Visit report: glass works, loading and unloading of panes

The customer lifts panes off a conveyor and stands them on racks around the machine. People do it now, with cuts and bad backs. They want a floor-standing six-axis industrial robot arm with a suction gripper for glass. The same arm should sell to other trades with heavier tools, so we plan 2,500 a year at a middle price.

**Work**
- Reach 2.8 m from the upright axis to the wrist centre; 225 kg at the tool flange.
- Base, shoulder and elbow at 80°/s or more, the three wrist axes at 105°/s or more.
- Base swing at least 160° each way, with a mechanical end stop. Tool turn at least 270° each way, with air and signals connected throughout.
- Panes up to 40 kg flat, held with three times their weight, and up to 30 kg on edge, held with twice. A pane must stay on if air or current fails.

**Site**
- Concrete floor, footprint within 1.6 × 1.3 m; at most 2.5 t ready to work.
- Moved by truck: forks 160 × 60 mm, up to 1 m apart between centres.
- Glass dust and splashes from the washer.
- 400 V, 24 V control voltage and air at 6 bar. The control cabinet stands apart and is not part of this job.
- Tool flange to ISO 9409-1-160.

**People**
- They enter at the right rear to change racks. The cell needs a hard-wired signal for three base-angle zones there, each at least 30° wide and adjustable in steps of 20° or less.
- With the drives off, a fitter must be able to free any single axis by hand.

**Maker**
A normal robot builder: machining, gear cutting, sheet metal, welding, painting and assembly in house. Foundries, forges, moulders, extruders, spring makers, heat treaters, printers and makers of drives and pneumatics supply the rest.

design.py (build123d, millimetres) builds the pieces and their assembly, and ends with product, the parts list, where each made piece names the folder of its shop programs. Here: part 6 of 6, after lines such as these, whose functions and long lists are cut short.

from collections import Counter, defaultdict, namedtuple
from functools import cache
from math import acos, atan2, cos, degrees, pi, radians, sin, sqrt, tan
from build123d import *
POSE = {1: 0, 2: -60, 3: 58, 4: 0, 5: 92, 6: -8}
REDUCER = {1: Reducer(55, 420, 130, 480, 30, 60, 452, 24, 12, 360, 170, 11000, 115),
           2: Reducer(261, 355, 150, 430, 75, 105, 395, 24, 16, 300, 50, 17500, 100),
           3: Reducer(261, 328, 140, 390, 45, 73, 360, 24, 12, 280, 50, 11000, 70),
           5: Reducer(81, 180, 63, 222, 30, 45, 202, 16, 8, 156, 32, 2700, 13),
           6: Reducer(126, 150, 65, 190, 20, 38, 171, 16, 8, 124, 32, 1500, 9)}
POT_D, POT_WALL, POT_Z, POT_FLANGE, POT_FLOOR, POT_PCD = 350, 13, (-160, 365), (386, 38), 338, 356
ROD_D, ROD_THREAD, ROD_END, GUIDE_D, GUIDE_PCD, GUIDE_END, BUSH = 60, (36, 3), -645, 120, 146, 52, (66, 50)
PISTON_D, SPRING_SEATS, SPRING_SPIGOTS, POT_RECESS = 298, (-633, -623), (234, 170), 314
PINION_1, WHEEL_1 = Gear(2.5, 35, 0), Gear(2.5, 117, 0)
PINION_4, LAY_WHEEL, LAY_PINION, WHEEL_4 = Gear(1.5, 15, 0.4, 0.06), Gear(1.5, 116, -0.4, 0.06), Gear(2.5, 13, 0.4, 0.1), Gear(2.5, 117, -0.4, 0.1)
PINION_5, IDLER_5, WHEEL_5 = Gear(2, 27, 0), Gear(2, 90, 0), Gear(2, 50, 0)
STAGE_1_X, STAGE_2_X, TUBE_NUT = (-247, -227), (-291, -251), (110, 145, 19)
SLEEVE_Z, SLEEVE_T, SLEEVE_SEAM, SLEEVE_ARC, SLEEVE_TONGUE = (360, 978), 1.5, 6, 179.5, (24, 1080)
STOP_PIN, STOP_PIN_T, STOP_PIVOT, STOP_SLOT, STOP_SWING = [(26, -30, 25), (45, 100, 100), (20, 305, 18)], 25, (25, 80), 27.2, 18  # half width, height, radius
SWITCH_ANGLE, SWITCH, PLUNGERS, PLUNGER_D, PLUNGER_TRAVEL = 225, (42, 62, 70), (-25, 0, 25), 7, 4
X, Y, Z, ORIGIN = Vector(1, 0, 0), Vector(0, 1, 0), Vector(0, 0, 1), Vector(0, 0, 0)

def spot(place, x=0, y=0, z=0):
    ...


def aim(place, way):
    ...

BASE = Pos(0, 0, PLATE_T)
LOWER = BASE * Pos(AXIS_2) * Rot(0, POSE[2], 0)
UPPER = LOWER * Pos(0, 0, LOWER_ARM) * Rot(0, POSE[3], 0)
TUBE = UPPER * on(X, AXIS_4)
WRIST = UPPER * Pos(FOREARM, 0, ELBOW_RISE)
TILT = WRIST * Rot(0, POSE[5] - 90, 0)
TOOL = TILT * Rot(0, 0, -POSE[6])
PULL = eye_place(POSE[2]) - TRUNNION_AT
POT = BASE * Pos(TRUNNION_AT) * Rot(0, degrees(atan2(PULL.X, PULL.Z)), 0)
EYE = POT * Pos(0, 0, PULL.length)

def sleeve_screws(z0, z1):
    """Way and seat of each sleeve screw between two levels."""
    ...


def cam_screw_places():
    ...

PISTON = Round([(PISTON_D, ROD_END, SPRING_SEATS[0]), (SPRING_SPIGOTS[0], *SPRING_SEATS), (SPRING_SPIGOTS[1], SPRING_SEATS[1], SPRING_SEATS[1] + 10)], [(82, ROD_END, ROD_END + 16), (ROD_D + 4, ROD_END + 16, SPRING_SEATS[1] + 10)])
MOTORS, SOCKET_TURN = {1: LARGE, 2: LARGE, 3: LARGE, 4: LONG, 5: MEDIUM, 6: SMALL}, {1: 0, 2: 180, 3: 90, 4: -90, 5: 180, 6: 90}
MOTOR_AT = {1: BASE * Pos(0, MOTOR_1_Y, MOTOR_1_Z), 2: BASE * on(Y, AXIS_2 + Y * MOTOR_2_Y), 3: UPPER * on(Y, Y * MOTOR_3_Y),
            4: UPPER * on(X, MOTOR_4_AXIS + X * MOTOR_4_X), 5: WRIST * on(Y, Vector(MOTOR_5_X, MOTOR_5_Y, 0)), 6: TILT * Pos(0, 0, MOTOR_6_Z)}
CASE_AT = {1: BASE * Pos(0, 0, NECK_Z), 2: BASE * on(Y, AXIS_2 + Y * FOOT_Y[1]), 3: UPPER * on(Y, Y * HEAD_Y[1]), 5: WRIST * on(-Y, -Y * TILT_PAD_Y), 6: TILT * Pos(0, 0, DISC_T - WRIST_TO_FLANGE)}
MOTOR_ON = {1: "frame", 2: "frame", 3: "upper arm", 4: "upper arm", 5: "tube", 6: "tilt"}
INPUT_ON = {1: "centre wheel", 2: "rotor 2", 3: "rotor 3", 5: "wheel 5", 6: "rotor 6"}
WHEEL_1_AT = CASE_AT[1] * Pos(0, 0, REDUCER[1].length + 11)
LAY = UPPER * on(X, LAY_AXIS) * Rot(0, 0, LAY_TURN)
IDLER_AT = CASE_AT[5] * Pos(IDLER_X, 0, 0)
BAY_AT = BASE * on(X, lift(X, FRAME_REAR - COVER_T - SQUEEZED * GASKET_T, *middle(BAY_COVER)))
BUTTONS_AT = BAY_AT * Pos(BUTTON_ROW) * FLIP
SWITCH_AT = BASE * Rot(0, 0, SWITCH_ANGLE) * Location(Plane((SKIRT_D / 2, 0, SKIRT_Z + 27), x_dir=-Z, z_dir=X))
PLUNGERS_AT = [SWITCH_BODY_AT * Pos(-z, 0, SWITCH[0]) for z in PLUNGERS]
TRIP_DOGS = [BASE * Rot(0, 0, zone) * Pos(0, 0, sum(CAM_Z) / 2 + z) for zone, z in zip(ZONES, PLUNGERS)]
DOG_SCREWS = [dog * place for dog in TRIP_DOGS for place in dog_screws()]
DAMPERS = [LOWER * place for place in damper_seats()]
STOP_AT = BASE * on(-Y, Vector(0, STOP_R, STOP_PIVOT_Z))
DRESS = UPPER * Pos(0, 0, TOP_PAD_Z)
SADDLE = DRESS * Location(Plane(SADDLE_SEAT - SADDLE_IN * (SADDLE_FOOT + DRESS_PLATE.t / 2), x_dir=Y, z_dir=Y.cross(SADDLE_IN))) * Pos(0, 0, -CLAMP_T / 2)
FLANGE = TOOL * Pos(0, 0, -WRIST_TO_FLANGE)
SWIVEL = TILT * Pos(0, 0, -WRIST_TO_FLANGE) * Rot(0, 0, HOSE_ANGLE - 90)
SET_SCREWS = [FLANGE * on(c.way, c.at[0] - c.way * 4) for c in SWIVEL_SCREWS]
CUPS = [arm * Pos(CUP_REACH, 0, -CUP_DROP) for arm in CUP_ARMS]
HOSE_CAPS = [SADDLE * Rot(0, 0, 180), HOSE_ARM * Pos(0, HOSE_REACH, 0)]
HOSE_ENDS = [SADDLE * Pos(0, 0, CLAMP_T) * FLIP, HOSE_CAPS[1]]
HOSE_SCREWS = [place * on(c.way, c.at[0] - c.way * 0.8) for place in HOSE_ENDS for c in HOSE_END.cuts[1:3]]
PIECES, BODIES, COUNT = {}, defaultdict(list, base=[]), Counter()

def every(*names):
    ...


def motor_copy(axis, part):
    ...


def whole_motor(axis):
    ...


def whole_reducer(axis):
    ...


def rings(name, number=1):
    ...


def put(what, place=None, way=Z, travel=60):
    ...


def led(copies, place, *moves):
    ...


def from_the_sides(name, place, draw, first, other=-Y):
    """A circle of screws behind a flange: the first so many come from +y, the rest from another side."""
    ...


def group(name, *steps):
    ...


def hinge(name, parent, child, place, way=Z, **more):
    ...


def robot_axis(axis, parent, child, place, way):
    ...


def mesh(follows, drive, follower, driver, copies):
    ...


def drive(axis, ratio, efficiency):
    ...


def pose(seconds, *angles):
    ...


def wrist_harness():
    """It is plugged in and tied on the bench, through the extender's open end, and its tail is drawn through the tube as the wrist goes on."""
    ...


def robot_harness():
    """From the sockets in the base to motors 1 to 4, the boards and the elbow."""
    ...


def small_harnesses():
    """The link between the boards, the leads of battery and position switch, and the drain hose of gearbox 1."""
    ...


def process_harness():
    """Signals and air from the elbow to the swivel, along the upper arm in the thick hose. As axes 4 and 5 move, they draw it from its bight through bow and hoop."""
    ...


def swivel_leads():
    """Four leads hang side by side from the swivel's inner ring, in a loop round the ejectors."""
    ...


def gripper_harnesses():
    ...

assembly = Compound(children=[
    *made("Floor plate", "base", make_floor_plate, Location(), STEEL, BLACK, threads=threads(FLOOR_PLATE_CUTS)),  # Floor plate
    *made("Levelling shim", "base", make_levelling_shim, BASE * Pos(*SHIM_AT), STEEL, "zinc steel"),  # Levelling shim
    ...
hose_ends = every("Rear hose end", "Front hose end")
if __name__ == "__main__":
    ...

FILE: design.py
    pressed = [("Stop pivot-1", "Base-1"), ("Cable tube-1", "Cable tube flange-1"), ("Cable tube seal-1", "Frame-1"), ("Pinion 1-1", motor_copy(1, "rotor")), ("Pinion 4-1", motor_copy(4, "rotor")), ("Pinion 5-1", motor_copy(5, "rotor")),
               ("Wheel 4-1", "Tube shaft-1"), *[(bung, "Frame-1") for bung in every("Bay plug")], ("Wheel 5-1", "Reducer 5 input-1"),
               ("Arm shaft-1", "Frame-1"), ("Arm bearing inner ring-1", "Arm shaft-1"), ("Arm bearing outer ring-1", "Lower arm-1"),
               *zip(every("Rear cuff", "Hose cuff"), hose_ends), ("Pull rod-1", "Piston-1"), ("Eye pin-1", "Lower arm-1"), ("Eye bearing inner ring-1", "Eye pin-1"), ("Eye bearing outer ring-1", "Rod eye-1"),
               *[(bush, "Rod guide-1") for bush in every("Guide bush", "Rod wiper")], *zip(every("Trunnion bush"), every("Trunnion block")),
               *[(post, "Bay cover-1") for post in every("Standoff")], *[(pin, "Arm housing-1") for pin in every("Gear cover dowel")],
               ("Lay wheel-1", "Layshaft-1"), *[(race, "Layshaft-1") for race in every("Lay bearing inner ring")], *zip(every("Lay bearing outer ring"), every("Eccentric sleeve")),
               *zip(every("Eccentric sleeve"), ("Gear cover-1", "Arm housing-1")),
               *[(race, "Tube shaft-1") for race in every("Front bearing inner ring", "Rear bearing inner ring")],
               *[(race, "Arm housing-1") for race in every("Front bearing outer ring", "Rear bearing outer ring", "Front seal")], ("Rear seal-1", "Gear cover-1"),
               ("Idler pin-1", "Wrist housing-1"), ("Idler bearing inner ring-1", "Idler pin-1"), ("Idler bearing outer ring-1", "Idler-1"),
               ("Wrist bearing inner ring-1", "Journal-1"), ("Wrist bearing outer ring-1", "Wrist housing-1"), ("Tool dowel-1", "Turning disc-1")]
    welded = [("Near pocket-1", "Near pocket plate-1"), ("Far pocket-1", "Far pocket plate-1"), ("Spacer tube-1", "Spacer head-1"), ("Spacer tube-1", "Spacer base-1"), ("Hose bow-1", "Dress plate-1")]  # MIG fillets
    clamped = zip(every("Hose cap", "Hose saddle", "Hose arm"), 2 * hose_ends)
    bonded = zip(every("Damper"), every("Damper plate"))  # as they are sold
    # Screws, studs, tie posts, cup nuts and the rod eye go in with thread locker, and screws that reach into oil with thread sealant.
    stroke = [POT_Z[0] - ROD_END - PULL.length, GUIDE_END - PISTON.outside[-1][2] - PULL.length]

    order = [
        put("Floor plate"), put("Anchor", BASE, Z, 100), put("Anchor nut", BASE), put("Lifting eye", BASE), put("Base stud", BASE), put("Levelling shim", BASE),
        group("reducer 1", put(whole_reducer(1)), put("Centre wheel", BASE), put("Centre wheel screw", BASE)),
        group("foot", put("Base"), put(every("Cam ring half", "Tapped ring half"), BASE, Z, 100), *[put(screw, BASE * place, Z, 40) for screw, place in zip(every("Cam ring screw"), cam_screw_places())],
              *[put(dog, place, X, 40) for dog, place in zip(every("Trip dog"), TRIP_DOGS)], *[put(screw, place, Z, 40) for screw, place in zip(every("Trip dog screw"), DOG_SCREWS)]),
        group("cable tube", put("Cable tube flange"), put("Cable tube", BASE)),
        group("turret", put("Frame"), put("Bay plug", BASE, X, 120), put("Cable tube seal", BASE, -Z, 170), put("@reducer 1", BASE, -Z, 200), put("Case 1 screw", BASE, -Z), put("@foot", BASE, -Z, 100), put("Carrier 1 screw", BASE, -Z, 300),
              put("@cable tube", BASE, -Z, 480), put("Cable tube screw", BASE, -Z, 250), put("Drain fitting", BASE, -Z, 250)),
        put("@turret", BASE, Z, 250),
        *[led(copies, BASE, Z * 80, (X + side) * 400) for name in ("Base washer", "Base nut", "Base lock nut") for copies, side in ((every(name)[:4], Y), (every(name)[4:], -Y))],
        put("Stop pin", BASE, Z, 140), put("Stop spring", BASE, Z, 130), put("Stop pivot", BASE, Y, 100), put("Pivot washer", BASE, Y), put("Pivot screw", BASE, Y),
        group("switch", put("Switch plate"), put(every("Position switch", "Switch plunger"), SWITCH_AT, -Z), put("Switch screw", SWITCH_AT)), put("@switch", SWITCH_AT), put("Switch plate screw", SWITCH_AT),
        group("motor 1", put(whole_motor(1)), put("Pinion 1", BASE, -Z, 80)), put("@motor 1", BASE, Z, 320), put("Motor 1 screw", BASE, Z, 330), put(every("Oil plug")[:3], BASE),
        put(["Frame bracket-1", "Cable bracket-1", "Bay grommet-1"], BASE), put("Switch gland", BASE, -Z), put("Frame bracket screw", BASE), put("Tie post-1", BASE, Z, 100),

        group("guide", put("Rod guide"), put("Guide bush-1", POT, -Z), put("Guide bush-2", POT), put("Rod wiper", POT)),
        group("eye", put("Rod eye"), put(rings("Eye bearing"), POT, Y)),
        group("balancer", put("Balancer pot"), put("@guide", POT, Z, 340), put("Rod guide screw", POT), put("Outer spring", POT, -Z, 520), put("Inner spring", POT, -Z, 520),
              put("Piston", POT, -Z, 200), put("Pull rod", POT, -Z, 720), put("@eye", POT), put("Balancer lid", POT, -Z), put("Balancer lid screw", POT, -Z),
              put("Balancer cap", POT, -Z), put("Balancer cap screw", POT, -Z), put("Eye spacer-1", POT, -Y), put("Eye spacer-2", POT, Y)),
        group("lower arm", put("Lower arm"), put(rings("Arm bearing"), LOWER, -Y), put("Cable guard", LOWER, -Z, 320), put("Guard washer", LOWER, -Y), put("Guard screw", LOWER, -Y),
              *[put(copies, place, Z, 30) for k, place in enumerate(DAMPERS) for copies in ([f"Damper-{k + 1}", f"Damper plate-{k + 1}"], every("Damper screw")[2 * k:2 * k + 2])],
              put("@balancer", POT, -Z, 200), put("Eye pin", LOWER, -Y, 200), put("Tie post-2", LOWER, Y), put(every("Tie post")[2:-1], LOWER, -Y)),
        # The arm shaft is shrunk in: chilled in liquid nitrogen it is 0.11 thinner, and slides home by hand
        put("@lower arm", BASE, Z, 700), put("Arm shaft", BASE, -Y, 100), put(whole_reducer(2), BASE, Y, 200), put("Carrier 2 screw", BASE, Y, 200),
        put("Motor flange", BASE, Y, 100), put("Case 2 screw", BASE, Y, 100), put(whole_motor(2), BASE, Y, 100), put("Motor 2 screw", BASE, Y, 310),
        put(every("Oil plug")[3:5], BASE, Y),
        *[step for k, way in ((1, -Y), (2, Y)) for step in (group(f"block {k}", put(f"Trunnion block-{k}"), put(f"Trunnion bush-{k}", BASE, -Y)), put(f"@block {k}", BASE, way, 40))],
        put("Trunnion block screw", BASE, -X), put("Grease nipple", BASE, -X),

        group("layshaft", put("Layshaft"), put("Lay key", LAY, X), put("Lay wheel", LAY), put(rings("Lay bearing", 2), LAY)),
        group("motor 4", put(whole_motor(4)), put("Pinion 4", UPPER, -X)),
        group("gear cover", put("Gear cover"), put("Eccentric sleeve-1", TUBE)),
        group("upper arm", put("Arm housing"), put("Eccentric sleeve-2", TUBE, -Z, 100), put(rings("Front bearing"), TUBE), put("Front seal", TUBE), put("Tube shaft", TUBE, Z, 620), put(rings("Rear bearing"), TUBE, -Z, 180),
              put("Tube spacer", TUBE, -Z, 150), put("@layshaft", TUBE, -Z, 160), put("Wheel 4 key", TUBE, X, 30), put("Wheel 4", TUBE, -Z, 100), put("Tube nut", TUBE, -Z), put(rings("Lay bearing", 1), LAY, -Z),
              put("Gear cover dowel", TUBE, -Z), put("@gear cover", TUBE, -Z, 100), put("Gear cover screw", TUBE, -Z, 80), put("Rear seal", TUBE, -Z), put(every("Oil plug")[7:], TUBE, -Z),
              put("Level plug", TUBE, Z, 450),
              put("@motor 4", TUBE, Z, 100), put("Motor 4 screw", TUBE, Z, 275), put(whole_reducer(3), UPPER, -Y, 150), put("Case 3 screw", UPPER, -Y), put(every("Oil plug")[5:7], UPPER, Y),
              put("Cable bracket-2", UPPER, Y), put("Cable bracket screw-1", UPPER, Y), put(whole_motor(3), UPPER, Y, 340), put("Motor 3 screw", UPPER, Y, 340),
              put("Mouth bracket", TUBE, -Z), put("Cable bracket screw-2", TUBE, -Z), put("Coupling bracket", TUBE, -Z), put("Coupling bracket screw", TUBE, -Z), put("Zero mark", UPPER, -Y), put("Zero mark screw", UPPER, -Y)),
        put("@upper arm", UPPER, Y, 100), put("Carrier 3 screw", LOWER, -Y, 220),

        group("tilt", put("Tilt body"), put(whole_reducer(6), TILT, -Z, 100), put("Swivel stay", TILT, -Z), put("Case 6 screw", TILT, -Z), put(whole_motor(6), TILT, Z, 240), put("Motor 6 screw", TILT, Z, 235),
              put("Tilt lid", TILT), put("Tilt lid screw", TILT), put("Wrist oil plug-3", TILT, X), put("Wrist oil plug-4", TILT, -X), put("Turning disc", TILT, -Z), put("Carrier 6 screw", TILT, -Z)),
        group("motor 5", put(whole_motor(5)), put("Pinion 5", WRIST, -Y)),
        group("idler", put("Idler"), put(rings("Idler bearing"), WRIST, Y)),
        group("wrist", put("Wrist housing"), put("Wrist damper", WRIST, X, 330), put("@tilt", WRIST, X, 260), put(whole_reducer(5), WRIST, -Y, 100), put("Case 5 screw", WRIST, -Y), put("Carrier 5 screw", WRIST, -Y, 100),
              put(rings("Wrist bearing"), WRIST, Y), put("Journal", WRIST, Y), put("Journal screw", WRIST, Y, 80), put("@motor 5", WRIST, Y, 340), put("Motor 5 screw", WRIST, Y, 260),
              put("Idler pin", WRIST, -Y), put("@idler", WRIST, -Y), put("Idler washer", WRIST, -Y), put("Idler screw", WRIST, -Y),
              put("Wheel 5", WRIST, -Y), put("Gear lid", WRIST, -Y), put("Gear lid screw", WRIST, -Y), put(every("Wrist oil plug")[:2], WRIST, -Y),
              put("Extender", TUBE, -Z), *from_the_sides("Wrist screw", TUBE, -Z * 47, 6), put(every("Tie post")[-1], TUBE, Y, 140)),
        put("@wrist", TUBE), *from_the_sides("Extender screw", TUBE, -Z * 52, 6),
        put("Sleeve half-1", TUBE * Rot(0, 0, SLEEVE_SEAM), Y, 200), put("Sleeve half-2", TUBE * Rot(0, 0, SLEEVE_SEAM), -Y, 130),
        *[put(screw, TUBE, way, 20) for screw, (way, _) in zip(every("Sleeve screw"), sleeve_screws(*SLEEVE_Z))],

        group("sockets", put("Socket plate"), put(["Power socket-1", "Signal socket-1", "Signal socket-2", "Air union-1", "Drain union-1"], BASE, -X), put("Power socket screw", BASE, -X),
              put(["Drain union nut-1", "Signal socket nut-1", "Signal socket nut-2", "Air union nut-1", "Earth screw-1"], BASE, X), put("Earth nut", BASE, -X)),
        put("@sockets", BASE, -X, 180), put("Socket plate screw", BASE, -X),
        group("boards", put("Bay cover"), put("Standoff", BAY_AT, -Z), put("Button membrane", BUTTONS_AT), put("Button guard", BUTTONS_AT), put("Button guard screw", BUTTONS_AT),
              put("Bay gasket", BAY_AT), put(every("Measuring board", "Brake board", "Battery"), BAY_AT), put("Board screw", BAY_AT), put("Battery screw", BAY_AT, -Z)),
        put("@boards", BASE, -X, 100), put("Bay cover screw", BASE, -X), put("Hatch cover", BASE), put("Hatch screw", BASE), put("Cable lid", WRIST, Y), put("Cable lid screw", WRIST, Y),
        group("near pocket", put("Near pocket plate"), put("Near pocket", BASE, -Y)), put("@near pocket", BASE, -Y), put("Near pocket screw", BASE, -Y),
        group("far pocket", put("Far pocket plate"), put("Far pocket", BASE, Y)), put("@far pocket", BASE, Y), put("Far pocket screw", BASE, Y),

        group("dress", put("Dress plate"), put("Hose bow", DRESS),
              put("Hoop", DRESS), put("Hoop screw", DRESS), put("Socket bracket", DRESS, -Z), put("Hoop nut", DRESS, -Z), put("Hose saddle", SADDLE, -Y), put("Hose saddle screw", SADDLE, Y),
              put(["Signal socket-3", "Air union-2"], UPPER, -X), put(["Signal socket nut-3", "Air union nut-2"], UPPER, X, 40)),
        put("@dress", DRESS, Z, 220), put("Dress plate screw", DRESS),
        put(every("Swivel stator", "Swivel rotor"), TILT, -Z, 100), put("Stay nut", TILT, Z, 25), *[put(screw, place, Z, 30) for screw, place in zip(every("Swivel screw"), SET_SCREWS)],
        put("Hose arm", SWIVEL, Y, 120), put("Hose arm screw", SWIVEL, -Z),
        group("spacer", put("Spacer base"), put("Spacer tube", TOOL), put("Spacer head", TOOL)), put("Tool dowel", TOOL, -Z),
        group("gripper", put("Gripper deck"), put(every("Valve terminal", "Sensor box", "Ejector manifold", "Ejector", "Ejector gauge", "Ejector silencer"), TOOL), put("Valve screw", TOOL, -Z),
              put(every("Regulator body", "Regulator bonnet", "Regulator knob", "Regulator elbow"), TOOL), put("Regulator screw", TOOL),
              put("@spacer", TOOL), put("Deck washer", TOOL, -Z), put("Deck screw", TOOL, -Z), put("Main beam", TOOL, -Z), put("Cross nut", TOOL, -X, 480),
              put("Deck bolt", TOOL, Z, 120), put("Deck nut", TOOL, -Z), put("End plate", TOOL, X), put("End plate screw", TOOL, X), put("Vacuum tank", TOOL, -Z, 100), put("Tank screw", TOOL),
              put("Cross beam", TOOL, -Z), put("Arm nut", TOOL, Y, 540), put("Cross bolt", TOOL, -Z, 80), put(every("Cup arm", "Probe arm"), TOOL), put("Arm washer", TOOL), put("Arm bolt", TOOL, Z, 80),
              *[put([f"Cup {part}-{k + 1}" for part in ("bellows", "plate", "stem")], TOOL, -Z, 100) for k in range(len(CUPS))], put("Cup nut", TOOL),
              put("Glass probe", TOOL, -Z, 200), put("Probe nut", TOOL, Z, 100)),
        led(["@gripper"], TOOL, -Z * 18, X * 700), *from_the_sides("Tool screw", TOOL, -Z * 32, 7, X),
        *[put(what, place, Y, 100) for place, *pieces in zip(HOSE_CAPS, hose_ends, every("Hose cap"), ("Rear cap screw", "Front cap screw")) for what in pieces],
        *[put(cuff, place, Z, 30) for cuff, place in zip(every("Rear cuff", "Hose cuff"), HOSE_ENDS)], *[put(screw, place, Z, 30) for screw, place in zip(every("Hose screw"), HOSE_SCREWS)],
    ]

    product = {
        "name": "Six-axis industrial robot, 2.8 m reach, with a suction gripper for glass",
        "yearly": 2500,
        "pieces": PIECES,
        "bodies": BODIES,
        "joins": [[*pair, "press"] for pair in pressed] + [[*pair, "weld"] for pair in welded]
        + [[*pair, "clamp"] for pair in clamped] + [[*pair, "glue"] for pair in bonded] + [["Levelling shim-1", "Floor plate-1", "rests"]],
        # The controller narrows these ranges: axis 3 folds right back only where the hoop clears the balancer, and axis 5 only as far as the gripper
        # clears the arm; axes 4 and 5 don't work at their ends together, where the hose bends tightly at its cuff.
        "joints": [robot_axis(1, "base", "frame", CASE_AT[1], Z), robot_axis(2, "frame", "lower arm", LOWER, Y), robot_axis(3, "lower arm", "upper arm", UPPER, Y),
                   robot_axis(4, "upper arm", "tube", TUBE, Z), robot_axis(5, "tube", "tilt", WRIST, Y), robot_axis(6, "tilt", "tool", FLANGE, -Z),
                   *[hinge(f"rotor {axis}", MOTOR_ON[axis], f"rotor {axis}", MOTOR_AT[axis]) for axis in MOTORS],
                   hinge("centre wheel", "frame", "centre wheel", WHEEL_1_AT), hinge("layshaft", "upper arm", "layshaft", LAY * Pos(0, 0, STAGE_1_X[0])),
                   hinge("wheel 5", "tube", "wheel 5", CASE_AT[5], -Z), hinge("idler", "tube", "idler", IDLER_AT * Pos(0, 0, 75), -Z),
                   hinge("balancer", "frame", "balancer", POT, Y, range=[-28, 2]),
                   {"name": "stroke", "type": "slide", "on": "balancer", "moves": "rod", "at": spot(POT), "axis": aim(POT, Z), "range": stroke},
                   *[{"name": f"plunger {k}", "type": "slide", "on": "frame", "moves": f"plunger {k}", "at": spot(place), "axis": aim(place, Z), "range": [-PLUNGER_TRAVEL, 0]} for k, place in enumerate(PLUNGERS_AT, 1)],
                   hinge("stop pin", "base", "stop pin", STOP_AT, range=[-STOP_SWING, STOP_SWING], holds_by=["Stop spring-1", "Stop pin-1"])],
        "loops": [{"between": ["rod", "lower arm"], "at": spot(EYE), "axis": Y}],
        "followers": [{"joint": "stop pin", "between": ["Stop pin-1", "Frame-1"], "pushed": True},
                      *[{"joint": f"plunger {k}", "between": list(pair), "toward": 1} for k, pair in enumerate(zip(every("Switch plunger"), every("Trip dog")), 1)]],
        "couples": [*[{"follows": INPUT_ON[axis], "drive": f"axis {axis}", "ratio": hand * REDUCER[axis].ratio, "between": every(f"Reducer {axis} input", f"Reducer {axis} carrier"), "unit": True}
                      for axis, hand in ((1, -1), (2, 1), (3, -1), (5, 1), (6, -1))],
                    mesh("rotor 1", "centre wheel", PINION_1, WHEEL_1, every("Pinion 1", "Centre wheel")),
                    mesh("layshaft", "axis 4", LAY_PINION, WHEEL_4, every("Layshaft", "Wheel 4")), mesh("rotor 4", "layshaft", PINION_4, LAY_WHEEL, every("Pinion 4", "Lay wheel")),
                    mesh("idler", "wheel 5", IDLER_5, WHEEL_5, every("Idler", "Wheel 5")), mesh("rotor 5", "idler", PINION_5, IDLER_5, every("Pinion 5", "Idler"))],
        "springs": [{"copy": copy, "from": ["balancer", spot(POT, z=POT_FLOOR)], "to": ["rod", spot(EYE, z=z)]} for copy, z in zip(every("Outer spring", "Inner spring"), SPRING_SEATS)],
        # The balancer pulls with 36 kN upright and 62 kN at 80 degrees. With the upper arm level and the full payload it leaves axis 2
        # 5900 N m at 20 and at 40 degrees, and 4600 at 80.
        "drives": [drive(1, REDUCER[1].ratio * WHEEL_1.teeth / PINION_1.teeth, 0.82), drive(2, REDUCER[2].ratio, 0.85), drive(3, REDUCER[3].ratio, 0.85),
                   drive(4, WHEEL_4.teeth / LAY_PINION.teeth * LAY_WHEEL.teeth / PINION_4.teeth, 0.95), drive(5, REDUCER[5].ratio * WHEEL_5.teeth / PINION_5.teeth, 0.8), drive(6, REDUCER[6].ratio, 0.85)],
        "tools": [{"on": "Turning disc-1", "at": spot(FLANGE), "payload_kg": 225}],
        # All rails come from the controller's cabinet, whose stop buttons and gate switch drop RELEASE and, once the brakes hold, open the drives' two contactors.
        # 400 V three-phase from six drives: motors 1 to 3 at 12 A, 4 and 5 at 7 A, 6 at 3.5 A, each by its own screened cable with PE; the base has its own earth screw.
        # The main cores bear 17 A alone and 10.6 A in a fully loaded bundle, so the six motors may not all run at rated current without end.
        # RELEASE, 24 V 4.3 A, and 24 V for the hand buttons: brake board, brake link, and two cores of each motor's feedback cable.
        # 24 V 0.3 A, or the battery's 7.2 V: measuring board, which charges the battery, reads the six resolvers, and passes the thermistors' loop and the position switch on to the cabinet.
        # 24 V 0.4 A and air at 6 bar from the customer's socket, through process hose and swivel: the glass probe and two vacuum switches by the sensor box, and three valves.
        # Two valves, open without current, each feed an ejector; the third, shut without current, blows the pane off through the regulator.
        # Each ejector's non-return valve shuts its two cups and their tank off when air or current fails; the robot lifts only while both vacuum switches are on.
        # At 0.7 bar below the air the four cups, 78 across in the waist, pull 1.34 kN: three times a flat pane of 45 kg, or by friction twice one of 34 kg on edge.
        "harnesses": [robot_harness(), wrist_harness(), *small_harnesses(), process_harness(), *swivel_leads(), *gripper_harnesses()],
        "order": order,
        "show": [pose(1.6, -35, 25, 10, 0, 55, -125), pose(0.8, -35, 5, 5, 0, 80, -125), pose(2.8, 150, 15, 5, -60, 30, 90), pose(2.4, *POSE.values())],
        "tolerances": {"together": [["Arm housing", "Gear cover"]]},  # the dowel holes are reamed through both
        "stands": False,
        "mounted": every("Floor plate", "Anchor"),
        "spec": {"grams": 2138000, "volts": 400},
    }
